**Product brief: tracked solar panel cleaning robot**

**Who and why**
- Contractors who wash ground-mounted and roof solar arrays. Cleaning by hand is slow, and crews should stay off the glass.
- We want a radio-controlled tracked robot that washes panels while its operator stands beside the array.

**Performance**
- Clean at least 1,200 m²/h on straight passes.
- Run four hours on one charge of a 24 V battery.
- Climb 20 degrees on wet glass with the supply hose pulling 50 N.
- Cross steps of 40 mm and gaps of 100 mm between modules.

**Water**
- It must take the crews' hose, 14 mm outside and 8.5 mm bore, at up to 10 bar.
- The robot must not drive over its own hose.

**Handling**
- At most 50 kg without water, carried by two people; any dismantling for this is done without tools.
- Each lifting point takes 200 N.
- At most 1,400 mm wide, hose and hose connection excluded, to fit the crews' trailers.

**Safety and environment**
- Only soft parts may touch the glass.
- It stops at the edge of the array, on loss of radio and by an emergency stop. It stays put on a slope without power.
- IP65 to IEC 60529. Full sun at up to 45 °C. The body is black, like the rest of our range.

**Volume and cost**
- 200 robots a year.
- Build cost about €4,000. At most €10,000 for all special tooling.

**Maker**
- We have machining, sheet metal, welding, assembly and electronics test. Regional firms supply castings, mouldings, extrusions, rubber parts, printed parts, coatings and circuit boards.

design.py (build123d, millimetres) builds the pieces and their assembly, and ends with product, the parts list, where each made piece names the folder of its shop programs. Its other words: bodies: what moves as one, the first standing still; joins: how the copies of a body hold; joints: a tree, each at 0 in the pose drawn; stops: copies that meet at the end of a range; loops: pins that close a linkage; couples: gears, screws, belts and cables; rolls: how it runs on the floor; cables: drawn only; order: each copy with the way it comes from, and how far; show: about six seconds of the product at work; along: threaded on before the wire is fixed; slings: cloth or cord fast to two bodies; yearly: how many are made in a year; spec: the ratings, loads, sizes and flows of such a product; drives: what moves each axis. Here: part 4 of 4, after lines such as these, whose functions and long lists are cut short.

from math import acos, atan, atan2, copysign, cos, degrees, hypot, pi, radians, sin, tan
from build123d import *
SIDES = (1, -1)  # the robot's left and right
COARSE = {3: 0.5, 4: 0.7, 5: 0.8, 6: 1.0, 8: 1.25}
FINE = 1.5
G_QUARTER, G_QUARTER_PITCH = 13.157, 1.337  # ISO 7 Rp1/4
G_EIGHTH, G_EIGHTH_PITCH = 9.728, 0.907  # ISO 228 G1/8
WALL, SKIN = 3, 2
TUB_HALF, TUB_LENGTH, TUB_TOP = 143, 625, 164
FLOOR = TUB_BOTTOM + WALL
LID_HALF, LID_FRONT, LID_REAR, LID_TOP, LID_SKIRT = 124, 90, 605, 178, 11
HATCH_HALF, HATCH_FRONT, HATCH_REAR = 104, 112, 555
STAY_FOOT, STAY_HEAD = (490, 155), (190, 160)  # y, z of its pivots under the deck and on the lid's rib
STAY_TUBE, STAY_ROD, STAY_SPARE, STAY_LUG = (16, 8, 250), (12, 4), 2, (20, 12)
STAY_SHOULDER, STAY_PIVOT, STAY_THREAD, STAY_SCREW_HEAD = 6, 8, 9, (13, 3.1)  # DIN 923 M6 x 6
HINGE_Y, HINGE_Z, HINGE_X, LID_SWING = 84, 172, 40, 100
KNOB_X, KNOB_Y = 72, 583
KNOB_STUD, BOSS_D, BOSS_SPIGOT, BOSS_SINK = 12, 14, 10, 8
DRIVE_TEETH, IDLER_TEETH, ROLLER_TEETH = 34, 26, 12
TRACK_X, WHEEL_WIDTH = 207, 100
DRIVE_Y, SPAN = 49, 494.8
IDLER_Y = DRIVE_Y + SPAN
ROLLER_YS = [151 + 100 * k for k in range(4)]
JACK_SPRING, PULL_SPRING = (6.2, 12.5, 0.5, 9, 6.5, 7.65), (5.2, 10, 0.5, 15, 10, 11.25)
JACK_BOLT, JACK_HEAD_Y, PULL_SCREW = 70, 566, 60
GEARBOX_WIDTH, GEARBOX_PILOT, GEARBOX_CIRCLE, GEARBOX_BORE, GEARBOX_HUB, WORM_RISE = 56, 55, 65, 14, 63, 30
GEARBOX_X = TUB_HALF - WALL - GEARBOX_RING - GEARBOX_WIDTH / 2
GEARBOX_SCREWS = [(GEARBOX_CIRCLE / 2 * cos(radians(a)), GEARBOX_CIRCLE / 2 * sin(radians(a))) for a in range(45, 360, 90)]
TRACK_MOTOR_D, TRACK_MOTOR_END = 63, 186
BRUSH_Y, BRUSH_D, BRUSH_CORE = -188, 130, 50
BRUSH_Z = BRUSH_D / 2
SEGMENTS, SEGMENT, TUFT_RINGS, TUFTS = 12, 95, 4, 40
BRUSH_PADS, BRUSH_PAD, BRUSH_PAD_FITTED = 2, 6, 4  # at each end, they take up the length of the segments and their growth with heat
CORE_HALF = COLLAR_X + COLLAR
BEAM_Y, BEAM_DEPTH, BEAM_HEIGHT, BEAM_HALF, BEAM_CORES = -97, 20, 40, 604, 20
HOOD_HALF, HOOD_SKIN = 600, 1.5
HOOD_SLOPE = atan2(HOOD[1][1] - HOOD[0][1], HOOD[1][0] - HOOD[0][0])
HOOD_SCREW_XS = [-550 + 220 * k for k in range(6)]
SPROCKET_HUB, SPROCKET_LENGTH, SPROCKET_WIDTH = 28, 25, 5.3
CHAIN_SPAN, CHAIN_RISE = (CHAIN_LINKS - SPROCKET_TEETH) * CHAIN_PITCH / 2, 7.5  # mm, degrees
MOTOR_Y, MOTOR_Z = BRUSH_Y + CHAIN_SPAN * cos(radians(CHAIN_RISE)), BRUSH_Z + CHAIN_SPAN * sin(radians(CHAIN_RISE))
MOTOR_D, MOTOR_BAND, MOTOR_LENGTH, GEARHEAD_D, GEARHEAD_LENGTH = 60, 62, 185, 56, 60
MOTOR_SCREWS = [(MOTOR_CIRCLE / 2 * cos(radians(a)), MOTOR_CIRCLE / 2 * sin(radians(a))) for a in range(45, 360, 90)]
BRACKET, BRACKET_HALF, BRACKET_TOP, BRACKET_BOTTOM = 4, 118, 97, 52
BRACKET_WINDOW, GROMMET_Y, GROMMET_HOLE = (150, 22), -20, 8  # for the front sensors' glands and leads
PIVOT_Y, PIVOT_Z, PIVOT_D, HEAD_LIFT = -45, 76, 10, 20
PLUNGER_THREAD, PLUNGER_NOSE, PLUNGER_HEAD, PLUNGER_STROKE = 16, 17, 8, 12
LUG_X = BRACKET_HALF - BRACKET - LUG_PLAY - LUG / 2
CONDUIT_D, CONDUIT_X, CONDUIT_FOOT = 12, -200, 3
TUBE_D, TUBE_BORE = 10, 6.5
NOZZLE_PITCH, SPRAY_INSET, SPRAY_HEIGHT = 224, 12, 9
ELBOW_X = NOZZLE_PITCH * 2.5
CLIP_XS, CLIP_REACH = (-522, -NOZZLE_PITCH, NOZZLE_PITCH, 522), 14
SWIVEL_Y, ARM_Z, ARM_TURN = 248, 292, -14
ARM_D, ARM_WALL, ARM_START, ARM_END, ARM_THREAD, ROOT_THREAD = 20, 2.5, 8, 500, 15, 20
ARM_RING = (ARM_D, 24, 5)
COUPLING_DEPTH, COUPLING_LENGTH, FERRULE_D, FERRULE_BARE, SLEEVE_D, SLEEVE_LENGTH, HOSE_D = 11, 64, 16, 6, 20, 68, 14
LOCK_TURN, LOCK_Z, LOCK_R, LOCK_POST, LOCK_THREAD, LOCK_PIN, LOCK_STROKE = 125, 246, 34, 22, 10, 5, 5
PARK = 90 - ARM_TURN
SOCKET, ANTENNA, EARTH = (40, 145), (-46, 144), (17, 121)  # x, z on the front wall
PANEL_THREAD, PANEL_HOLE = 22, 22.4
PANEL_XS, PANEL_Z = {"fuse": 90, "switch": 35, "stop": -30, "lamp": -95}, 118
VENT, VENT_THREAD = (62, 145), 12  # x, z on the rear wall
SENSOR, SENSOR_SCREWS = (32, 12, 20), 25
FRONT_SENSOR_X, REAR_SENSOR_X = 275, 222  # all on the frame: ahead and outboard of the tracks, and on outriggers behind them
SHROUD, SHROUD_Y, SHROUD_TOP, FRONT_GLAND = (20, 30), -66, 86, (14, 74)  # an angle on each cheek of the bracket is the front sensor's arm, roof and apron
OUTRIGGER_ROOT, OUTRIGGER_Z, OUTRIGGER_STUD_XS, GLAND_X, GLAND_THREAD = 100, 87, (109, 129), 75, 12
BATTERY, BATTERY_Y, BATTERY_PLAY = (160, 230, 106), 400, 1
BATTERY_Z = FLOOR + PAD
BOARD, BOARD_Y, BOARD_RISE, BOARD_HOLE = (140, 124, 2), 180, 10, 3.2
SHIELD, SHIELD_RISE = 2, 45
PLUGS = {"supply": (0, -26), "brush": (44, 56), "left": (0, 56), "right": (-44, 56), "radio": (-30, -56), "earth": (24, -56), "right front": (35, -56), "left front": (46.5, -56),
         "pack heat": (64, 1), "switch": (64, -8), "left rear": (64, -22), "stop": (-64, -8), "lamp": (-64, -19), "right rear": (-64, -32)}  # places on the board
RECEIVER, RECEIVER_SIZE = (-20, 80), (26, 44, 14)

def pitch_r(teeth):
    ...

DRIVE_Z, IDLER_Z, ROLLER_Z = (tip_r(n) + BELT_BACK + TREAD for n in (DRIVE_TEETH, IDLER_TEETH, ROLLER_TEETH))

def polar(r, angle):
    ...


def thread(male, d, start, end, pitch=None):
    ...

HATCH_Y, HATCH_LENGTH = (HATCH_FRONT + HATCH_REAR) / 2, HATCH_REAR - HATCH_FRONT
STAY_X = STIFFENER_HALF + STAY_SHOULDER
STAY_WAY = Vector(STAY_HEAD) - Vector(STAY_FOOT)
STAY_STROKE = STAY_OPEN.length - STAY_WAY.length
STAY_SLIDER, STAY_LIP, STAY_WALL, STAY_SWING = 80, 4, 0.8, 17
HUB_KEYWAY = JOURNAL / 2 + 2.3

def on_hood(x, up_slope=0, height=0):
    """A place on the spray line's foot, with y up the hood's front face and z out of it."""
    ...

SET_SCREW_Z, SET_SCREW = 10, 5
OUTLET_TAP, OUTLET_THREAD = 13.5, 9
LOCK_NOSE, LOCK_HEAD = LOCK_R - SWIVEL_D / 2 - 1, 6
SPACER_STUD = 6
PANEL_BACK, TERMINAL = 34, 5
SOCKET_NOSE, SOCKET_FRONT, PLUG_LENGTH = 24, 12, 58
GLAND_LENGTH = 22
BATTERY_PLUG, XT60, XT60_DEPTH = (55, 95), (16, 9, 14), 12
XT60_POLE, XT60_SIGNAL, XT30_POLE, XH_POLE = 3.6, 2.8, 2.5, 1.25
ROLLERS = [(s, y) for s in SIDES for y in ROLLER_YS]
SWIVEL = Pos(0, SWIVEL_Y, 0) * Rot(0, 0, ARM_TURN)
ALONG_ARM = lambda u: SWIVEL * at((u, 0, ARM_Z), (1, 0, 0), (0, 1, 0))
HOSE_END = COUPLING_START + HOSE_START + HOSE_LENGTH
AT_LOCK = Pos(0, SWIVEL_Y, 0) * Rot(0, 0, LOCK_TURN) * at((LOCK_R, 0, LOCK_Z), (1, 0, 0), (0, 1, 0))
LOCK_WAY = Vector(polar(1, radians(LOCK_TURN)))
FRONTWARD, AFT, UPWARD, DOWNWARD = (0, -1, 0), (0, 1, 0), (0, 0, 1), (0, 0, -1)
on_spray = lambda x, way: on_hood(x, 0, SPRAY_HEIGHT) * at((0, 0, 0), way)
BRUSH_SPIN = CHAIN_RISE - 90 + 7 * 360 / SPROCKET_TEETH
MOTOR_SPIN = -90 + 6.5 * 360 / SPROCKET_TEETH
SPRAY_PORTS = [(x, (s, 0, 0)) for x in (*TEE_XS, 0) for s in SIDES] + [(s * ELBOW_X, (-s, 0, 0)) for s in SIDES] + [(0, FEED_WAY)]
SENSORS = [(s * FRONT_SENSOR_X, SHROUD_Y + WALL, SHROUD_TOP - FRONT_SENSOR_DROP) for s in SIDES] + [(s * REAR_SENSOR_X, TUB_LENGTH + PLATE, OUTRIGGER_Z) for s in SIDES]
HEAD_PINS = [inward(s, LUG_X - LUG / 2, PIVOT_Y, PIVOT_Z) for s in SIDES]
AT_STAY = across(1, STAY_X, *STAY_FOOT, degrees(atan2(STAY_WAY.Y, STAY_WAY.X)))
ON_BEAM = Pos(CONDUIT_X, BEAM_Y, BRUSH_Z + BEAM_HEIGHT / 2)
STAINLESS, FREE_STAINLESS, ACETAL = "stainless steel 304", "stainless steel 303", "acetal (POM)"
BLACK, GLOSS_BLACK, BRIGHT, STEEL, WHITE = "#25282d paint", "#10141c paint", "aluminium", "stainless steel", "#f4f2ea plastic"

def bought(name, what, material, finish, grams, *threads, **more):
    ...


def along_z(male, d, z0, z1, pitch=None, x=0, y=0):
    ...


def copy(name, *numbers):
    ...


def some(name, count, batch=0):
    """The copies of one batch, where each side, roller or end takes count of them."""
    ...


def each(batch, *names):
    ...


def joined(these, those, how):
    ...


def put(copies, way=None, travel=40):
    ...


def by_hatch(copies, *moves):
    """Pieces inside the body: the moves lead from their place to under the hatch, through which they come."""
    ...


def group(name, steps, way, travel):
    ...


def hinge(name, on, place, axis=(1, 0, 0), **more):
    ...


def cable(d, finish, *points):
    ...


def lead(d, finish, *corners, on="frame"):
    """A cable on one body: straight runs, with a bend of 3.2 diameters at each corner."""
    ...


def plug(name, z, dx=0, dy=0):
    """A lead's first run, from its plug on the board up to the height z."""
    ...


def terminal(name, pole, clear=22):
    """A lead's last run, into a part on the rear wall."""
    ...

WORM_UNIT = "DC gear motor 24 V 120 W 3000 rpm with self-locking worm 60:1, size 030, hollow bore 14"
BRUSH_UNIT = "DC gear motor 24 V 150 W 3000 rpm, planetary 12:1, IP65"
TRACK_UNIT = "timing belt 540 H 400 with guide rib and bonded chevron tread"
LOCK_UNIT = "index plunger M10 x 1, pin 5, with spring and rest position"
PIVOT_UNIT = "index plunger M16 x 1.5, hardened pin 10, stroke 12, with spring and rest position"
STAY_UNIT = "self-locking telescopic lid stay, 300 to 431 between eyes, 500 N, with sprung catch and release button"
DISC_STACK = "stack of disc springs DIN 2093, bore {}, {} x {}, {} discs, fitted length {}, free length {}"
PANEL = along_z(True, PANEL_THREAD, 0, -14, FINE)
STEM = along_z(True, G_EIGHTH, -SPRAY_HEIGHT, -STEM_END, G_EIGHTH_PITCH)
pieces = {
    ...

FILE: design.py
    **bought("Drive key", "parallel key DIN 6885 A 5 x 5 x 28", STAINLESS, STEEL, 5), **bought("Sprocket key", "parallel key DIN 6885 A 5 x 5 x 20", STAINLESS, STEEL, 4),
    **bought("Spindle circlip", "circlip DIN 471 17", "stainless spring steel 301", STEEL, 1, flexible=True),
    **bought("Body circlip", "circlip DIN 472 30", "stainless spring steel 301", STEEL, 2, flexible=True),
    **bought("Drive circlip", "circlip DIN 472 28", "stainless spring steel 301", STEEL, 2, flexible=True),
    **bought("Brush circlip", "circlip DIN 472 28", "stainless spring steel 301", STEEL, 2, flexible=True),
    **bought("Hinge pin", "clevis pin 5 x 40, grooved for DIN 6799 4", FREE_STAINLESS, STEEL, 7),
    **bought("Lip seal", "shaft seal DIN 3760 AS 20 x 30 x 7 NBR, with dust lip", "rubber NBR", "black rubber", 5),
    **bought("Lug nut", "slot nut M5, slot 6", STAINLESS, STEEL, 3, along_z(False, 5, 1.2, -3.1)),
    **bought("Hood nut", "slot nut M5, slot 6", STAINLESS, STEEL, 3, along_z(False, 5, 1.2, -3.1)),
    **bought("Conduit nut", "slot nut M5, slot 6", STAINLESS, STEEL, 3, along_z(False, 5, 1.2, -3.1)),
    **bought("Conduit clip", "conduit clip 12 mm with screw foot", "PA6", "black plastic", 2), **bought("Cable saddle", "self-adhesive cable saddle 28 x 18", "PA6", "black plastic", 2),
    **bought("Lid stay", STAY_UNIT, STAINLESS, STEEL, 85), **bought("Stay rod", STAY_UNIT, STAINLESS, STEEL, 75),
    **bought("Stay screw", "shoulder screw DIN 923 M6 x 6, nickel-plated brass", "brass C360", "nickel", 7, along_z(True, 6, 0, -STAY_THREAD)),
    **bought("Jack spring", DISC_STACK.format(*JACK_SPRING), "stainless spring steel 301", STEEL, 3.3), **bought("Pull spring", DISC_STACK.format(*PULL_SPRING), "stainless spring steel 301", STEEL, 3.4),
    **bought("Head plunger", PIVOT_UNIT, STAINLESS, STEEL, 30, along_z(True, PLUNGER_THREAD, 0, -PLUNGER_NOSE, FINE)), **bought("Head pin", PIVOT_UNIT, STAINLESS, "black plastic", 40),
    **bought("Grommet", "grommet for an 8 mm hole in 4 mm sheet, bore 3.2", "rubber EPDM", "black rubber", 0.4),
    **bought("Breather", "membrane breather plug M12 x 1.5, IP67", "PA6", "black plastic", 3, along_z(True, VENT_THREAD, 0, -10, FINE)),
    "Gland": {"bought": "GLAND M12", "material": "PA6", "finish": "black plastic"},
    **bought("Wall nut", "panel nut M12 x 1.5", "PA6", "black plastic", 1, along_z(False, VENT_THREAD, 0, 5, FINE)),
    **bought("Board pillar", "hexagon spacer M3 x 10, tapped through", "brass C360", "brass", 2, along_z(False, 3, 0, BOARD_RISE)),
    **bought("Star knob", "star knob 30 with stud M5 x 12", "PA6-GF30", "black plastic", 12, along_z(True, 5, 0, -KNOB_STUD)),
    **bought("Pull knob", "mushroom knob 16, M4", "bakelite", "black plastic", 4, along_z(False, 4, 0, 9)),
    **bought("Board spacer", "hexagon spacer M3 x 45, male and female", "brass C360", "brass", 9, along_z(True, 3, 0, -SPACER_STUD), along_z(False, 3, SHIELD_RISE, SHIELD_RISE - 8)),

    **bought("Track gearmotor", WORM_UNIT, "aluminium A380", "#8d949c paint", 2300, *(
        thread(False, 6, (s * GEARBOX_WIDTH / 2, y, z), (s * (GEARBOX_WIDTH / 2 - 13), y, z)) for s in SIDES for y, z in GEARBOX_SCREWS)),
    **bought("Worm wheel", WORM_UNIT, "phosphor bronze", "bronze", 250),
    **bought("Track belt", TRACK_UNIT, "TPU", "#f1ede0 plastic", 720), **bought("Track tread", TRACK_UNIT, "rubber NR", "#bfb59c rubber", 880),
    **bought("Brush gearmotor", BRUSH_UNIT, "mild steel S235", BLACK, 1900, *(along_z(False, 4, 0, -12, x=x, y=y) for x, y in MOTOR_SCREWS)),
    **bought("Brush motor shaft", BRUSH_UNIT, "steel C45", "steel", 120),
    **bought("Sprocket", "sprocket 06B-1, 13 teeth, bore 15 with keyway", STAINLESS, STEEL, 110, thread(False, 5, (SPROCKET_HUB / 2, 0, SET_SCREW_Z), (HUB_KEYWAY, 0, SET_SCREW_Z))),
    **bought("Chain", "roller chain ISO 606 06B-1, 42 links", STAINLESS, STEEL, 165),
    **bought("Brush segment", f"roller brush segment {BRUSH_D} x {SEGMENT}, black PP core with square bore 30, PA6 bristles 0.3", "PP", "#0c0c0e plastic", 150),

    **bought("Battery", "lithium battery pack 25.9 V 40 Ah, 40 A, peak 80 A, with protection board, thermistor and grip", "ABS V0", "#2a5fb0 plastic", 7000),
    **bought("Battery plug", "XT60I plug 60 A, with a signal pin for the thermistor", "PA6", "yellow plastic", 8),
    **bought("Receiver", "radio receiver 2.4 GHz, 5 V, serial output with failsafe", "ABS", "black plastic", 15),
    **bought("Edge sensor", "ultrasonic sensor 32 x 20 x 12, range 20 to 150 mm, 20 to 30 V, NPN output, IP67", "PBT-GF30", "black plastic", 15),
    **bought("Pull screw", f"socket cap screw M5 x {PULL_SCREW}, threaded to its head", STAINLESS, STEEL, 9, along_z(True, 5, 0, -PULL_SCREW)),
    **bought("Fuse holder", "panel fuse holder 22 mm with slow fuse 10 x 38, 30 A, IP67", "PBT-GF30 V0", "black plastic", 25, PANEL),
    **bought("Main switch", "latching push switch 22 mm, 30 V 2 A, IP67", "PBT-GF30 V0", "red plastic", 35, PANEL),
    **bought("Stop button", "emergency stop switch 22 mm, normally closed, 30 V 2 A, IP65", "PBT-GF30 V0", "red plastic", 50, PANEL),
    **bought("Warning lamp", "LED signal lamp 22 mm, 24 V 0.5 W, IP65", "PC", "red plastic", 18, PANEL),
    **bought("Brush socket", "panel socket 22 mm, 2 poles of 25 A, IP67, with spring flap", "PA6-GF30 V0", "dark grey plastic", 30, PANEL, along_z(True, SOCKET_NOSE, 3, SOCKET_FRONT, FINE)),
    **bought("Brush plug", "screw-locking plug, 2 poles of 25 A, IP67, with conduit gland", "zinc", "zinc steel", 60, along_z(False, SOCKET_NOSE, 0, SOCKET_FRONT - 2, FINE)),
    **bought("Panel nut", "panel nut M22 x 1.5", "PA6", "black plastic", 2, along_z(False, PANEL_THREAD, 0, 4, FINE)),
    **bought("Antenna socket", "insulated SMA bulkhead socket, IP67", "brass C360", "brass", 4, along_z(True, 6.35, 0, 9, 0.706)),
    **bought("Antenna nut", "SMA nut 1/4-36", "brass C360", "brass", 0.4, along_z(False, 6.35, 0, 2, 0.706)),
    **bought("Antenna", "SMA whip antenna 2.4 GHz", "ABS", "black plastic", 9, along_z(False, 6.35, 0, 6.5, 0.706)),

    **bought("Nozzle tee", "push-in branch tee 10 mm, G1/8, 10 bar at 70 C", "PBT-GF30", "#2b2b2e plastic", 22, STEM),
    **bought("Nozzle elbow", "push-in elbow 10 mm, G1/8, 10 bar at 70 C", "PBT-GF30", "#2b2b2e plastic", 17, STEM),
    **bought("Feed tee", "push-in union tee 10 mm, 10 bar at 70 C", "PBT-GF30", "#2b2b2e plastic", 18),
    **bought("Outlet", "push-in connector 10 mm, R1/4, 10 bar at 70 C", "brass C360", "brass", 22, along_z(True, G_QUARTER, 0, -OUTLET_THREAD, G_QUARTER_PITCH)),  # its taper is drawn straight
    **bought("Release collar", "push-in collet with seal, 10 mm", ACETAL, "#2c5be0 plastic", 1),
    **bought("Nozzle", "spray nozzle G1/8 with swivelling tip, fan of 110 degrees, orifice 1.5", "brass C360", "brass", 14, along_z(False, G_EIGHTH, 0, 8, G_EIGHTH_PITCH)),
    **bought("Tube clip", "nylon tube clip 10 mm", "PA6", "white plastic", 1),
    **bought("Feed tube", "polyurethane hose 10 x 6.5, 10 bar", "TPU", "black plastic", 27, flexible=True, tube=TUBE_D),
    **bought("Arm lock", LOCK_UNIT, STAINLESS, STEEL, 8, along_z(True, LOCK_THREAD, 0, -LOCK_NOSE, 1)), **bought("Lock pin", LOCK_UNIT, STAINLESS, "black plastic", 7),
    **bought("Arm ring", "round lock nut M20 x 1.5", "brass C360", "brass", 6, along_z(False, ARM_D, 0, ARM_RING[2], FINE)),
    **bought("Hose coupling", "hose coupling M20 x 1.5 with O-ring, hand-tightened union nut and tail for a bore of 8.5", "brass C360", "brass", 124, along_z(False, ARM_D, 0, COUPLING_DEPTH + 1, FINE)),
    **bought("Hose ferrule", "crimp ferrule for hose 14", STAINLESS, STEEL, 9),
    **bought("Supply hose", "braided polyurethane hose 14 x 8.5, 20 bar", "TPU", "#f7a21b rubber", 10, flexible=True, tube=HOSE_D),
    **bought("Hose sleeve", "hose bend guard 14 x 68", "TPE", "#12c94a plastic", 12),
}

NAMES = ("left", "right")
ROLLER_NAMES = [f"{side} roller {k + 1}" for side in NAMES for k in range(len(ROLLER_YS))]
NOZZLE_FITTINGS = some("Nozzle tee", 4) + some("Nozzle elbow", 2)
PORT_OWNERS = [owner for owner in some("Nozzle tee", 4) + copy("Feed tee") for _ in SIDES] + some("Nozzle elbow", 2) + copy("Feed tee") + copy("Outlet")
PORT_TUBES = [*copy("Long tube", 2, 1), *copy("Short tube", 2), *copy("Long tube", 2, 3), *copy("Short tube", 1), *copy("Long tube", 4, 3),
              *some("Short tube", 2), *copy("Long tube", 4, 1), *copy("Feed tube", 1, 1)]

bodies = {
    "frame": [],  # the track belts run round their wheels, and the chain round its sprockets; here they stand with their carriers
    **{f"{side} track": each(i, "Worm wheel", "Drive shaft", "Wheel hub", "Drive wheel", "Drive spacer", "Drive bearing inner", "Shaft washer", "Shaft screw")
       + some("Drive key", 2, i) + some("Hub washer", 4, i) + some("Hub screw", 4, i) for i, side in enumerate(NAMES)},
    **{f"{side} idler": each(i, "Idler wheel") + some("Idler bearing outer", 2, i) for i, side in enumerate(NAMES)},
    **{name: each(k, "Roller") + some("Roller bearing outer", 2, k) for k, name in enumerate(ROLLER_NAMES)},
    "head": each(0, "Beam", "Hood", "End arm", "Drive plate", "Brush gearmotor", "Chain", "Chain cover", "Feed tee", "Feed tube", "Conduit nut", "Conduit clip", "Conduit screw", "Brush circlip") + NOZZLE_FITTINGS + [
        name for piece, count in {"Head lug": 2, "Lug nut": 8, "Lug screw": 8, "Head plunger": 2, "Hood nut": 6, "Hood washer": 6, "Hood screw": 6,
                                  "Beam screw": 4, "Brush housing": 2, "Brush bearing outer": 2, "Brush housing screw": 4, "Motor washer": 4, "Motor screw": 4, "Cover screw": 2,
                                  "Release collar": 13, "Short tube": 2, "Long tube": 4, "Nozzle": 6, "Tube clip": 4, "Clip screw": 4, "Clip nut": 4}.items() for name in some(piece, count)],
    "brush": each(0, "Core tube", "Idle stub", "Drive stub", "Stub washer", "Stub screw", "Sprocket", "Sprocket key", "Sprocket screw")
    + some("Brush segment", SEGMENTS) + some("Brush pad", 2 * BRUSH_PADS) + some("Brush collar", 2) + some("Cross screw", 2) + some("Brush bearing inner", 2),
    "brush motor": copy("Brush motor shaft") + each(1, "Sprocket", "Sprocket key", "Sprocket screw"),
    "lid": each(0, "Lid", "Lid stiffener", "Lid gasket", "Pull knob", "Pull knob nut", "Pull knob screw", "Pedestal plate", "Pedestal post", "Lock post", "Lock tie", "Arm lock", "Outlet",
                "Swivel spindle", "Spindle spacer", "Spindle circlip", "Stay nut") + copy("Stay screw", 2)
    + some("Lid knuckle", 2) + some("Pedestal screw", 4) + some("Pedestal nut", 4) + some("Swivel bearing inner", 2) + some("Swivel seal", 2) + copy("Release collar", 14),
    "swivel": each(0, "Swivel body", "Swivel spacer", "Body circlip", "Weep plug", "Hose arm", "Arm ring", "Hose coupling", "Hose ferrule", "Supply hose", "Hose sleeve") + some("Swivel bearing outer", 2),
    "arm lock": copy("Lock pin"), "stay": copy("Lid stay"), "stay rod": copy("Stay rod"),
    **{f"{side} head pin": each(i, "Head pin") for i, side in enumerate(NAMES)},
    **{f"{side} knob": each(i, "Star knob") for i, side in enumerate(NAMES)},
}

joins = [
    ["Deck-1", "Tub-1", "weld"], ["Hatch rim-1", "Deck-1", "weld"], ["Head bracket-1", "Tub-1", "weld"], ["Pedestal post-1", "Pedestal plate-1", "weld"],  # TIG, watertight
    *joined(some("Deck knuckle", 2) + some("Knob boss", 2) + copy("Stay lug"), copy("Deck"), "weld"), *joined(some("Lid knuckle", 2), copy("Lid"), "weld"),
    *joined(some("Sensor shroud", 2), copy("Head bracket"), "weld"), ["Lock tie-1", "Pedestal post-1", "weld"], ["Lock tie-1", "Lock post-1", "weld"],
    ["Lock post-1", "Pedestal plate-1", "weld"], ["Idle stub-1", "Core tube-1", "glue"], ["Drive stub-1", "Core tube-1", "glue"],  # the stubs are held true while the epoxy sets
    *joined(some("Wall stud", 14) + some("Guide stud", 4) + some("Outrigger stud", 4) + some("Post stud", 2) + some("Access plug", 4), copy("Tub"), "press"),
    *joined(some("Depth post", 2) + some("Grommet", 2), copy("Head bracket"), "press"), *[[plug, f"Side plate-{i + 1}", "press"] for i in range(2) for plug in some("Plate plug", 3, i)],
    ["Lid stiffener-1", "Lid-1", "glue"], ["Lid gasket-1", "Lid-1", "glue"], ["Battery pad-1", "Battery bar-1", "glue"],
    *joined(copy("Receiver") + some("Cable saddle", 4), copy("Tub"), "glue"),  # on foam tape
    ["Bay floor-1", "Tub-1", "glue"], *joined(some("Bay side", 2) + some("Bay end", 2), copy("Bay floor"), "glue"),
    ["Battery plug-1", "Battery-1", "press"],  # it is plugged in by hand, and its spring contacts hold it
    ["Supply hose-1", "Hose coupling-1", "press"], ["Hose ferrule-1", "Supply hose-1", "crimp"], ["Hose ferrule-1", "Hose coupling-1", "crimp"], ["Hose sleeve-1", "Hose ferrule-1", "press"],
    *joined(some("Lip seal", 2), some("Seal holder", 2), "press"),
    *[[ring, f"Roller-{k + 1}", "press"] for k in range(len(ROLLERS)) for ring in some("Roller bearing outer", 2, k)],
    *[[ring, f"Idler wheel-{i + 1}", "press"] for i in range(2) for ring in some("Idler bearing outer", 2, i)],
    ["Brush bearing inner-2", "Drive stub-1", "press"],
    # Each collet comes captive in its fitting; it bites the tube, which an O-ring seals, and lets go when it is pushed in
    *joined(some("Release collar", 14), PORT_OWNERS, "press"), *joined(PORT_TUBES, some("Release collar", 14), "press"),
]

KNOB_TURNS = 15 * 360
joints = [
    *[hinge(f"{side} track", "frame", (s * TRACK_X, DRIVE_Y, DRIVE_Z)) for s, side in zip(SIDES, NAMES)],
    # Jack bolt and pull screw move each idler's axle along its slots; it stands here where the belt is tight
    *[hinge(f"{side} idler", "frame", (s * TRACK_X, IDLER_Y, IDLER_Z)) for s, side in zip(SIDES, NAMES)],
    *[hinge(name, "frame", (s * TRACK_X, y, ROLLER_Z)) for (s, y), name in zip(ROLLERS, ROLLER_NAMES)],
    # The two depth bolts set the head's lower stop; it stands here where the bristles just touch the glass
    hinge("head", "frame", (0, PIVOT_Y, PIVOT_Z), (-1, 0, 0), range=[0, HEAD_LIFT], holds_by="load"),
    *[{**hinge(f"{side} head pin", "head", place.position, (-s, 0, 0), range=[0, PLUNGER_STROKE], holds_by=each(i, "Head plunger", "Head pin")), "type": "slide"}
      for i, (s, side, place) in enumerate(zip(SIDES, NAMES, HEAD_PINS))],
    hinge("brush motor", "head", (-BEAM_HALF, MOTOR_Y, MOTOR_Z)),
    hinge("brush", "head", (0, BRUSH_Y, BRUSH_Z)),
    *[{**hinge(f"{side} knob", "frame", (s * KNOB_X, KNOB_Y, LID_TOP), UPWARD, range=[0, KNOB_TURNS]), "type": "screw", "pitch": COARSE[5], "comes_out": True} for s, side in zip(SIDES, NAMES)],
    hinge("lid", "frame", (0, HINGE_Y, HINGE_Z), range=[0, LID_SWING], holds_by=each(0, "Lid stay", "Stay rod"),
          after={"swivel": PARK, "arm lock": LOCK_STROKE, **{f"{side} knob": KNOB_TURNS for side in NAMES}}),
    hinge("stay", "frame", AT_STAY.position, (-1, 0, 0), range=[0, STAY_SWING]),
    {**hinge("stay rod", "stay", AT_STAY.position, (0, STAY_WAY.normalized().X, STAY_WAY.normalized().Y), range=[-STAY_SPARE, STAY_STROKE]), "type": "slide"},
    hinge("swivel", "lid", (0, SWIVEL_Y, ARM_Z), UPWARD, holds_by="load"),
    {**hinge("arm lock", "lid", AT_LOCK.position, -LOCK_WAY, range=[0, LOCK_STROKE], after={"swivel": PARK}, holds_by=["Arm lock-1", "Lock pin-1"]), "type": "slide"},
]


def wall_copies(i):
    """The numbers of the studs and screws at one side's roller axles and standoffs."""
    return [4 * i + k for k in (1, 2, 3, 4)] + [8 + 3 * i + k for k in (1, 2, 3)]


def body_steps():
    from_front = (0, HATCH_Y, 0)
    return [
        put(copy("Tub")), *[put(copy("Wall stud", *wall_copies(i)) + some("Guide stud", 2, i), (-s, 0, 0), 30) for i, s in enumerate(SIDES)],
        put(some("Outrigger stud", 4), FRONTWARD, 30), put(some("Post stud", 2), DOWNWARD, 20),
        *group("bracket", [put(copy("Head bracket")), put(some("Depth post", 2), AFT, 25), put(some("Sensor shroud", 2), FRONTWARD, 30)], FRONTWARD, 40),
        *group("deck", [put(copy("Deck")), put(some("Knob boss", 2), UPWARD, 20), put(copy("Hatch rim"), UPWARD), put(some("Deck knuckle", 2), UPWARD),
                        put(copy("Stay lug"), DOWNWARD, 20)], UPWARD, 60),
        *[step for i, s in enumerate(SIDES) for step in (
            put(some("Handle foot", 2, i), UPWARD), put(each(i, "Handle"), UPWARD), by_hatch(some("Handle screw", 2, i), (0, 0, -20), (-s * 60, 0, 0)))],
        put(some("Access plug", 4), DOWNWARD, 10),
        put(copy("Breather") + some("Gland", 2), AFT, 20), by_hatch(copy("Wall nut"), (0, -150, 0)), by_hatch(copy("Wall nut", 2, 3), (0, -150, 0)),
        put(some("Gland", 2, 1), FRONTWARD, 20), by_hatch(copy("Wall nut", 4, 5), from_front), *[put(each(i, "Grommet"), (s, 0, 0), 10) for i, s in enumerate(SIDES)],
        put(copy("Earth screw"), FRONTWARD), by_hatch(copy("Earth nut"), from_front),
        by_hatch(copy("Antenna socket"), from_front), put(copy("Antenna nut"), FRONTWARD, 20), put(copy("Brush socket"), FRONTWARD, 50), by_hatch(copy("Panel nut", 5), from_front),
        put(each(0, "Fuse holder", "Main switch", "Stop button", "Warning lamp"), AFT, 50),
        *[by_hatch(each(k, "Panel nut"), (0, -150, 0), (-x, 0, 0)) for k, x in enumerate(PANEL_XS.values())],
        *[step for i in range(2) for step in group(f"{NAMES[i]} depth stop", [put(each(i, "Depth bolt")), put(each(i, "Depth nut"), AFT, 25)], FRONTWARD, 30)],
    ]


def outrigger_steps():
    return [put(some("Outrigger", 2), AFT, 20), put(some("Outrigger nut", 4), AFT, 20), put(some("Edge sensor", 4), AFT, 20), put(some("Sensor screw", 4, 1), AFT, 25),
            put(some("Sensor screw", 4), FRONTWARD, 25), put(some("Sensor nut", 4), AFT, 10)]


def bearing(place, number):
    return copy(f"{place} bearing inner", number) + copy(f"{place} bearing outer", number)


def track_steps(i):
    s, side = SIDES[i], NAMES[i]
    out, back = (s, 0, 0), (-s, 0, 0)
    steps = []
    for k in range(4 * i, 4 * i + 4):
        steps += group(ROLLER_NAMES[k], [put(each(k, "Roller")), put(bearing("Roller", 2 * k + 1), back, 20), put(bearing("Roller", 2 * k + 2), out, 20),
                                         put(each(k, "Roller axle"), back, 130), put(each(k, "Roller spacer"), out, 20)], out, 140)
    return steps + [
        put(some("Standoff", 3, i), out, 140), put(each(i, "Idler guide"), out, 140), put(some("Guide nut", 2, i), out, 140),
        *group(f"{side} idler", [put(each(i, "Idler wheel")), put(bearing("Idler", 2 * i + 1), back), put(bearing("Idler", 2 * i + 2), out),
                                 put(each(i, "Idler axle"), back, 150), put(each(i, "Idler spacer"), out, 60)], out, 150),
        *group(f"{side} pull", [put(each(i, "Pull screw")), put(each(i, "Pull spring"), FRONTWARD, 70)], AFT, 70),
        {"group": f"{side} gearmotor", "steps": [put(each(i, "Track gearmotor", "Worm wheel")), put(each(i, "Gearbox ring"), out, 15)]},
        by_hatch([f"@{side} gearmotor"], (-s * 8, 0, 0), (0, 160, 0), (-s * 60, 0, 0)),
        *group(f"{side} shaft", [put(each(i, "Drive shaft")), put(copy("Drive key", 2 * i + 1), UPWARD, 15)], out, 200),
        *group(f"{side} seal", [put(each(i, "Seal holder")), put(each(i, "Lip seal"), out, 20), put(each(i, "Holder ring"), back, 15)], out, 150),
        put(some("Gearbox screw", 4, i), out),
        put(copy("Drive key", 2 * i + 2), UPWARD, 15),
        *group(f"{side} wheel", [put(each(i, "Drive wheel")), put(each(i, "Wheel hub"), back, 80), put(some("Hub washer", 4, i), out), put(some("Hub screw", 4, i), out, 80)], out, 140),
        put(each(i, "Drive spacer"), out, 60),
        {"put": each(i, "Track belt", "Track tread"), "in_place": "wound"},  # the endless belt is slipped on from the side, with the idler fully ahead
        *group(f"{side} plate", [  # the shaft finds the plate's place before its screws are tightened
            put(each(i, "Side plate")), put(some("Plate plug", 3, i), out, 15),
            put(each(i, "Drive housing"), out, 15), put(some("Drive housing screw", 2, i), out, 25), put(bearing("Drive", i + 1), out, 20), put(each(i, "Drive circlip"), out, 15)], out, 40),
        put(copy("Plate screw", *wall_copies(i)), out, 25), put(each(i, "Shaft washer"), out, 15), put(each(i, "Shaft screw"), out, 20), put(each(i, "Axle collar"), out, 20),
        *group(f"{side} jack", [put(each(i, "Jack bolt")), put(each(i, "Jack nut"), FRONTWARD, 70)], AFT, 80),
        put(each(i, "Spring nut"), FRONTWARD, 30), put(each(i, "Jack spring"), FRONTWARD, 20), put(each(i, "Jack block"), FRONTWARD, 15), put(some("Block screw", 2, i), out),
    ]


def inside_steps():
    return [
        by_hatch(copy("Receiver"), (0, 0, 20), (0, 90, 0)), *[by_hatch(some("Cable saddle", 2, i), (-s * 60, 0, 0)) for i, s in enumerate(SIDES)],
        by_hatch(some("Cross angle", 2)), *[by_hatch(each(i, "Side angle"), (-s * 20, 0, 0)) for i, s in enumerate(SIDES)],
        put(some("Angle screw", 8), DOWNWARD, 25), by_hatch(some("Angle nut", 4)),
        *[by_hatch(some("Angle nut", 2, 2 + i), (0, 0, 40), (-s * 20, 0, 0)) for i, s in enumerate(SIDES)], put(some("Battery post", 2), UPWARD, 170),
        by_hatch(some("Board pillar", 4)), put(some("Pillar screw", 4), DOWNWARD, 20),
        put(copy("Controller board"), UPWARD, 160), put(some("Board spacer", 4), UPWARD, 160), put(copy("Drip shield"), UPWARD, 110), put(some("Shield screw", 4), UPWARD, 110),
        *group("bay", [put(copy("Bay floor")), put(some("Bay side", 2), UPWARD), put(some("Bay end", 2), UPWARD, 110)], UPWARD, 170),
        put(copy("Battery"), UPWARD, 170), put(copy("Battery plug"), UPWARD, 60),
        *group("battery bar", [put(copy("Battery bar")), put(copy("Battery pad"), DOWNWARD, 20)], UPWARD, 60), put(some("Bar screw", 2), UPWARD),
    ]


def spray_steps():
    """From the feed tee outward: each tube is pushed into its fitting, and the next fitting onto the tube."""
    def fitted(name, ports):
        ways = [(on_spray(*SPRAY_PORTS[p - 1]) * Pos(0, 0, 1)).position - on_spray(*SPRAY_PORTS[p - 1]).position for p in ports]
        return [put([name]), *[put(copy("Release collar", p), way, 15) for p, way in zip(ports, ways)]]
    steps = fitted("Feed tee-1", (9, 10, 13))
    for s, tubes, clips, fittings in ((1, ("Short tube-1", "Long tube-3", "Long tube-4"), (None, 3, 4), (("Nozzle tee-3", (5, 6)), ("Nozzle tee-4", (7, 8)), ("Nozzle elbow-1", (11,)))),
                                      (-1, ("Short tube-2", "Long tube-2", "Long tube-1"), (None, 2, 1), (("Nozzle tee-2", (3, 4)), ("Nozzle tee-1", (1, 2)), ("Nozzle elbow-2", (12,))))):
        for tube, clip, (name, ports) in zip(tubes, clips, fittings):
            steps += [put([tube], (s, 0, 0), 30), *([put(copy("Tube clip", clip), (s, 0, 0), 130)] if clip else []), *group(name.lower(), fitted(name, ports), (s, 0, 0), 30)]
    return steps


def head_steps():
    left, right = (1, 0, 0), (-1, 0, 0)
    off_hood = (0, *polar(1, HOOD_SLOPE + pi / 2))
    under_hood = [-v for v in off_hood]
    brush_key, motor_key = ((0, *polar(1, radians(a))) for a in (BRUSH_SPIN, MOTOR_SPIN + CHAIN_RISE))
    hood = [put(copy("Hood")), *group("spray line", spray_steps(), off_hood, 40), put(some("Nozzle", 6), under_hood, 20),
            put(some("Clip screw", 4), off_hood, 20), put(some("Clip nut", 4), under_hood, 15)]
    brush = [put(copy("Core tube")), *[put(each(k, "Brush segment"), left, 2 * CORE_HALF - k * SEGMENT) for k in range(SEGMENTS)]]
    for i, (name, way) in enumerate((("Idle stub", left), ("Drive stub", right))):
        brush += [*[put([pad], way, 30) for pad in some("Brush pad", BRUSH_PADS, i)], put(each(i, "Brush collar"), way, 30), put(copy(name), way, 60), put(each(i, "Cross screw"), brush_key, 50)]
    end = lambda i, plate, way: [put(copy(plate)), put(each(i, "Brush housing"), way, 20), put(some("Brush housing screw", 2, i), way, 25), put(bearing("Brush", i + 1), way, 20)]
    return [
        put(copy("Beam")), *[put(each(k, "Hood nut"), left, BEAM_HALF + 20 - x) for k, x in enumerate(HOOD_SCREW_XS)],
        *[put(copy("Lug nut", *pair), left, BEAM_HALF + LUG_X + 40) for pair in ((5, 6), (7, 8), (1, 2), (3, 4))],
        put(copy("Conduit nut"), right, BEAM_HALF + CONDUIT_X + 20), put(copy("Conduit clip"), UPWARD, 20), put(copy("Conduit screw"), UPWARD, 20),
        put(some("Head lug", 2), AFT), put(some("Lug screw", 8), AFT),
        *group("hood", hood, FRONTWARD, 40), put(some("Hood washer", 6), FRONTWARD, 15), put(some("Hood screw", 6), FRONTWARD, 20),
        *group("drive end", [*end(1, "Drive plate", left), put(copy("Brush circlip"), left, 15)], right, 40), put(some("Beam screw", 2, 1), right, 30),
        *group("brush", brush, left, 60),
        *group("idle end", end(0, "End arm", right), left, 40), put(some("Beam screw", 2, 0), left, 30), put(copy("Stub washer"), left, 15), put(copy("Stub screw"), left, 20),
        put(each(0, "Brush gearmotor", "Brush motor shaft"), left, 40), put(some("Motor washer", 4), right, 15), put(some("Motor screw", 4), right, 25),
        *[step for k, way in enumerate((brush_key, motor_key)) for step in (put(each(k, "Sprocket key"), way, 10), put(each(k, "Sprocket"), right, 30), put(each(k, "Sprocket screw"), way, 12))],
        {"put": copy("Chain"), "in_place": "wound"},  # laid round and closed with its connecting link
        put(copy("Chain cover"), right), put(some("Cover screw", 2), right, 50),
    ]


def lid_steps():
    outward = (*polar(1, radians(ARM_TURN)), 0)
    spindle = [put(copy("Swivel spindle")), put(bearing("Swivel", 1), UPWARD, 50), put(copy("Spindle spacer"), UPWARD), put(copy("Swivel spacer"), UPWARD),
               put(bearing("Swivel", 2), UPWARD), put(copy("Spindle circlip"), UPWARD, 30),
               put(copy("Swivel seal", 1), UPWARD, 20), put(copy("Swivel seal", 2), UPWARD, 20), put(copy("Swivel body"), UPWARD, 50),
               put(copy("Body circlip"), DOWNWARD, 45), put(copy("Weep plug"), outward, 15)]
    return [
        put(copy("Lid")), put(some("Lid knuckle", 2), FRONTWARD, 20), put(copy("Lid stiffener"), DOWNWARD, 20), put(copy("Lid gasket"), DOWNWARD, 30),
        put(each(0, "Lid stay", "Stay rod"), DOWNWARD, 30), put(copy("Stay screw", 2), (1, 0, 0), 20), put(copy("Stay nut"), (-1, 0, 0), 15),
        put(copy("Pull knob screw"), DOWNWARD, 20), put(copy("Pull knob nut"), UPWARD, 20), put(copy("Pull knob"), UPWARD, 20),
        *group("pedestal", [put(copy("Pedestal plate")), put(each(0, "Pedestal post", "Lock post"), UPWARD), put(copy("Lock tie"), UPWARD, 50)], UPWARD, 30),
        put(some("Pedestal screw", 4), UPWARD, 20), put(some("Pedestal nut", 4), DOWNWARD, 15),
        put(copy("Outlet"), FRONTWARD, 20), put(copy("Release collar", 14), FRONTWARD, 15), *group("swivel", spindle, UPWARD, 30),
        put(each(0, "Arm lock", "Lock pin"), LOCK_WAY, 15),
        *group("arm", [put(copy("Hose arm")), put(copy("Arm ring"), [-v for v in outward], 25)], outward, 30),
        *group("hose", [put(copy("Hose ferrule")), put(copy("Supply hose"), outward, 30), put(copy("Hose coupling"), [-v for v in outward], 30), put(copy("Hose sleeve"), outward, 90)], outward, 30),
    ]


order = [
    *body_steps(), *track_steps(0), *track_steps(1), *outrigger_steps(), *inside_steps(),
    *group("head", head_steps(), FRONTWARD, 80), *[put(each(i, "Head plunger", "Head pin"), (-s, 0, 0), 35) for i, s in enumerate(SIDES)],
    put(copy("Brush plug"), FRONTWARD, 20), put(copy("Antenna"), FRONTWARD, 20),
    *group("lid", lid_steps(), UPWARD, 40), *[put(each(i, "Hinge pin"), (s, 0, 0), 50) for i, s in enumerate(SIDES)], put(some("Hinge clip", 2), UPWARD, 15),
    # The stay's foot is screwed on with the lid open; here the lid is lifted straight up for it
    {**by_hatch(copy("Stay screw"), (-20, 0, 0)), "aside": {name: [0, 0, 300] for body in ("lid", "swivel", "arm lock") for name in bodies[body]}},
    put(some("Star knob", 2), UPWARD, 30),
    {"put": copy("Feed tube"), "in_place": "threaded"},  # it is bent by hand and pushed into its two fittings
]

# Rails: the pack gives 25.9 V (21 to 29.4), 40 A rated and 80 A peak, through the slow 30 A fuse and 2 x 4 mm2 to the board's J1. The drives take 21 A rated, and 44 A peak for 5 s.
# Control rail: slow fuse F4, 1 A, 2.2 ohm and the main switch at J12; with 100 uF and a 30 V clamp behind it, the rail rises to the pack's volts without ringing.
# It feeds the four edge sensors (J7 to J10), the lamp (J6) and the 5 V converter for the controller and the receiver (J5).
# The pack's thermistor is read at J14, against the minus: at 50 C the lamp warns, and at 55 C the brush stops, so that the robot is driven home before the pack cuts out.
# Stop button: J11, in series with the coils of relays K1 (tracks) and K2 (brush), 30 A each; it so cuts all three drives, and the controller keeps them off until it is reset by radio.
# Brush motor: K2, fuse F1 of 25 A, the bridge of gate driver U3, J2, 2 x 2.5 mm2 through the front socket and the conduit; 8 A, limited to 19.6.
# Left track motor: K1, fuse F2 of 15 A, the bridge of U5, J3, 2 x 1.5 mm2; 6.3 A, limited to 12.2. Right track motor: the same with F3, U7 and J4.
# Each motor's current is read at a 2 milliohm shunt, 0.1 V an ampere. The worms lock themselves, so there is no brake.
# Each sensor's lead leaves by a gland of its own. The receiver has a coaxial lead to the antenna. The body is tied to the minus through 1 megohm at J13.
# The receiver's plug is a JST PH of three pins, the thermistor's a PH of two and the lamp's a JST XA; the sensors', the switches' and the body's are JST XH
# The leads end in keyed plugs on the board, in crimped sleeves on the panel parts and in a ring on the bare earth screw; these are not drawn
RED, DARK, GREY = "red rubber", "black rubber", "grey rubber"
POLES = ((1, RED), (-1, DARK))
INNER_RUN, OUTER_RUN, POWER_Z, SIGNAL_Z, MOTOR_LOOP = 124, 131, 66, 51, 258  # the runs through the saddles
PACK_Y, PACK_Z = BATTERY_Y + BATTERY_PLUG[1], BATTERY_Z + BATTERY[2] - XT60_DEPTH + XT60[2]
TRACK_MOTOR_Z, RECEIVER_TOP = DRIVE_Z + WORM_RISE, FLOOR + RECEIVER_SIZE[2]
IN_CLIP = (ON_BEAM * Pos(0, CLIP_REACH, SPRAY_HEIGHT)).position
CONDUIT_START = [((SOCKET[0], -3 - PLUG_LENGTH, SOCKET[1]), FRONTWARD), ((5, -97, 138), (-1, 0.05, -0.25)), ((-75, -83, 116), (-1, 0.1, -0.25))]
from_pack = lambda pole, aft: [(BATTERY_PLUG[0] - pole * XT60_POLE, PACK_Y + y, PACK_Z + z) for y, z in ((0, -XT60[2]), (0, 17), (aft, 17))]
FROM_THERMISTOR = [(BATTERY_PLUG[0] + x, PACK_Y - XT60_SIGNAL + y, PACK_Z + z) for x, y, z in ((0, 0, -XT60[2]), (0, 0, 8), (10, -8, 8), (22, 0, 4), (22, 41, 4))]
to_sensor = lambda k: [(x - copysign(SENSOR[0] / 2 + run, x), y + SENSOR[1] / 2, z) for x, y, z in [SENSORS[k]] for run in (14, 0)]
to_front = lambda place, y, dx=0: [(place[0] + dx, y + run, place[1]) for run in (28, 0)]


def pilot_leads(name, side, z, turn_y):
    """The two thin leads from a plug at the board's side to a part on the rear wall."""
    return [lead(1.6, colour, *plug(name, z, dy=-p * XH_POLE), *[(side * (INNER_RUN + p * XH_POLE), y, z) for y in (BOARD_Y + PLUGS[name][1] - p * XH_POLE, turn_y + 3 * p)],
                 *terminal(name, side * p, 14)) for p, colour in POLES]


def front_sensor_lead(i, z):
    """From the board through the front wall's gland, and behind the head's plunger through the bracket's cheek to the sensor."""
    s, name, (gland, level) = SIDES[i], f"{NAMES[i]} front", FRONT_GLAND
    turn, outside = -GLAND_LENGTH - 10, BRACKET_HALF + 17
    run = [(gland, 30), (gland, turn), (gland + 16, turn), (gland + 32, GROMMET_Y), (outside, GROMMET_Y), (outside, SHROUD_Y + WALL + SENSOR[1] / 2)]
    return lead(3, DARK, *plug(name, z), (PLUGS[name][0], 60, z), *[(s * x, y, level) for x, y in run], *to_sensor(i))


wiring = [
    lead(5, RED, *from_pack(1, 58), *terminal("fuse", -1)),
    lead(5, RED, *plug("supply", POWER_Z, dy=-XT60_POLE), *[(OUTER_RUN, y, POWER_Z) for y in (BOARD_Y + PLUGS["supply"][1] - XT60_POLE, PACK_Y + 65)], *terminal("fuse", 1, 31)),
    lead(5, DARK, *plug("supply", POWER_Z, dy=XT60_POLE), *[(INNER_RUN, y, POWER_Z) for y in (BOARD_Y + PLUGS["supply"][1] + XT60_POLE, PACK_Y + 45)], *from_pack(-1, 45)[::-1]),
    lead(1.6, GREY, *plug("pack heat", SIGNAL_Z + 6), *[(INNER_RUN, y, SIGNAL_Z + 6) for y in (BOARD_Y + PLUGS["pack heat"][1], FROM_THERMISTOR[-1][1])], *FROM_THERMISTOR[::-1]),
    *[lead(3, colour, *plug(side, SIGNAL_Z - 3 * p, s * p * XT30_POLE), *[(s * (GEARBOX_X + 6 * p), y, z) for y, z in (
        (MOTOR_LOOP, SIGNAL_Z - 3 * p), (MOTOR_LOOP, TRACK_MOTOR_Z), (DRIVE_Y + TRACK_MOTOR_END, TRACK_MOTOR_Z))]) for s, side in zip(SIDES, NAMES) for p, colour in POLES],
    *[lead(3.4, colour, *plug("brush", POWER_Z, p * XT30_POLE), *[(PLUGS["brush"][0] + p * XT30_POLE, MOTOR_LOOP + 2, z) for z in (POWER_Z, 92)], (SOCKET[0] + p * TERMINAL, HATCH_FRONT, 92),
           *to_front(SOCKET, PANEL_BACK, p * TERMINAL)) for p, colour in POLES],
    *pilot_leads("switch", 1, SIGNAL_Z - 6, PACK_Y + 45), *pilot_leads("lamp", -1, SIGNAL_Z - 6, PACK_Y + 45), *pilot_leads("stop", -1, SIGNAL_Z + 6, PACK_Y + 35),
    *[lead(3, GREY, *plug(f"{side} rear", SIGNAL_Z), *[(s * OUTER_RUN, y, SIGNAL_Z) for y in (BOARD_Y + PLUGS[f"{side} rear"][1], PACK_Y + 75)],
           *[(s * x, TUB_LENGTH + y, OUTRIGGER_Z) for x, y in ((GLAND_X, -25), (GLAND_X, GLAND_LENGTH + 11), (REAR_SENSOR_X - 55, GLAND_LENGTH + 11))], *to_sensor(2 + i))
      for i, (s, side) in enumerate(zip(SIDES, NAMES))],
    front_sensor_lead(0, SIGNAL_Z + 4), front_sensor_lead(1, SIGNAL_Z - 4),
    lead(2.6, GREY, *plug("radio", 52), *[(RECEIVER[0], RECEIVER[1] + 16, z) for z in (52, RECEIVER_TOP)]),
    lead(1.8, DARK, *[(RECEIVER[0], RECEIVER[1] - 16, z) for z in (RECEIVER_TOP, 100)], *to_front(ANTENNA, 14)),
    lead(2, "green rubber", *plug("earth", 60), (EARTH[0], RECEIVER[1], 60), *to_front(EARTH, 12)),
]
on_arm = lambda u, z, slope: ((SWIVEL * Pos(u, 0, z)).position, (*polar(cos(radians(slope)), radians(ARM_TURN)), -sin(radians(slope))), "swivel")
cables = [
    *wiring,
    # The supply hose runs on from its crimped end, trails on the glass and pulls the arm round; here its first length turns with the arm
    cable(HOSE_D, "#f7a21b rubber", on_arm(HOSE_END, ARM_Z, 0), on_arm(725, 266, 22), on_arm(837, 217, 25), on_arm(1010, 110, 36), on_arm(1230, HOSE_D / 2, 0)),
    cable(CONDUIT_D, DARK, *CONDUIT_START, *[(IN_CLIP + Vector(s * 18, 0), (-1, 0, 0), "head") for s in SIDES], ((-295, -79, 93), (-1, 0.15, -0.05), "head"),
          ((-385, MOTOR_Y - 2, MOTOR_Z + 1), (-1, 0.2, -0.05), "head"), ((MOTOR_LENGTH + 8 - BEAM_HALF, MOTOR_Y, MOTOR_Z), (-1, 0, 0), "head")),
]

STROKE = 600
driven = lambda distance: {"roll": distance, **{f"{side} track": degrees(distance / pitch_r(DRIVE_TEETH)) for side in NAMES}}

product = {
    "name": "Tracked solar panel cleaning robot",
    "yearly": 200,
    "pieces": pieces,
    "bodies": bodies,
    "joins": joins,
    "joints": joints,
    "stops": [{"joint": "head", "at": 0, "between": ["Head lug-1", "Depth bolt-1"]}, {"joint": "head", "at": HEAD_LIFT, "between": ["Head lug-1", "Head bracket-1"]},
              {"joint": "lid", "at": 0, "between": ["Lid-1", "Knob boss-1"]}, {"joint": "lid", "at": LID_SWING, "between": each(0, "Lid stay", "Stay rod")}],
    "loops": [{"between": ["stay rod", "lid"], "at": [STAY_X, *STAY_HEAD], "axis": [1, 0, 0]}],
    "couples": [
        *[{"follows": f"{side} idler", "drive": f"{side} track", "between": each(i, "Idler wheel", "Drive wheel"), "belt": f"Track belt-{i + 1}"} for i, side in enumerate(NAMES)],
        *[{"follows": name, "drive": f"{NAMES[k // 4]} track", "between": [f"Roller-{k + 1}", f"Drive wheel-{k // 4 + 1}"], "belt": f"Track belt-{k // 4 + 1}"} for k, name in enumerate(ROLLER_NAMES)],
        {"follows": "brush", "drive": "brush motor", "between": some("Sprocket", 2), "belt": "Chain-1"}],
    # 120 W at 3000 rpm through a 60:1 worm of efficiency 0.45 gives 10.3 N m. With the hose and the brush, a track takes 4.7 on the level and 9.5 up 20 degrees;
    # a skid turn on dry glass adds up to 7 for some seconds
    "drives": [
        *[{"joint": f"{side} track", "by": each(i, "Track gearmotor", "Worm wheel"), "rated": 10.3, "peak": 20, "speed": 300} for i, side in enumerate(NAMES)],
        {"joint": "brush motor", "by": each(0, "Brush gearmotor", "Brush motor shaft"), "rated": 4.9, "peak": 12, "speed": 1500}],
    "rolls": {"along": list(FRONTWARD), "wheels": []},  # it rolls on its two tracks, which the drive wheels pull round; no wheel touches the glass
    "slings": [["Feed tube-1", "lid", "head"]],  # the feed tube only bends as lid and head move, and stops neither
    "cables": cables,
    "order": order,
    "show": [{"move": {"head": 12}, "seconds": 0.6}, {"move": {"head": 0, "brush motor": 360}, "seconds": 0.6},
             {"move": {**driven(STROKE), "brush motor": 3960, "swivel": 60}, "seconds": 2.4, "steady": True},
             {"move": {**driven(0), "brush motor": 7560, "swivel": 0}, "seconds": 2.4, "steady": True}],
    "spec": {
        "grams": 37000,
        "volts": 24, "watts": 250, "run_hours": 4, "ip": 65,  # the mean draw over passes up, down and across: 2.6 A a track and 4.5 A for the brush
        "loads": [{"on": "Hose coupling-1", "newtons": 50, "way": [*polar(1, radians(ARM_TURN)), -0.4]}, *[{"on": name, "newtons": 200, "way": list(UPWARD)} for name in some("Handle", 2)]],
        "flows": [{"of": "water", "bar": 10, "bore": 1.5, "in": list(ALONG_ARM(HOSE_END - 4).position), "out": list(on_hood(s * ELBOW_X, 0, -HOOD_SKIN - 24).position)} for s in SIDES]},
}
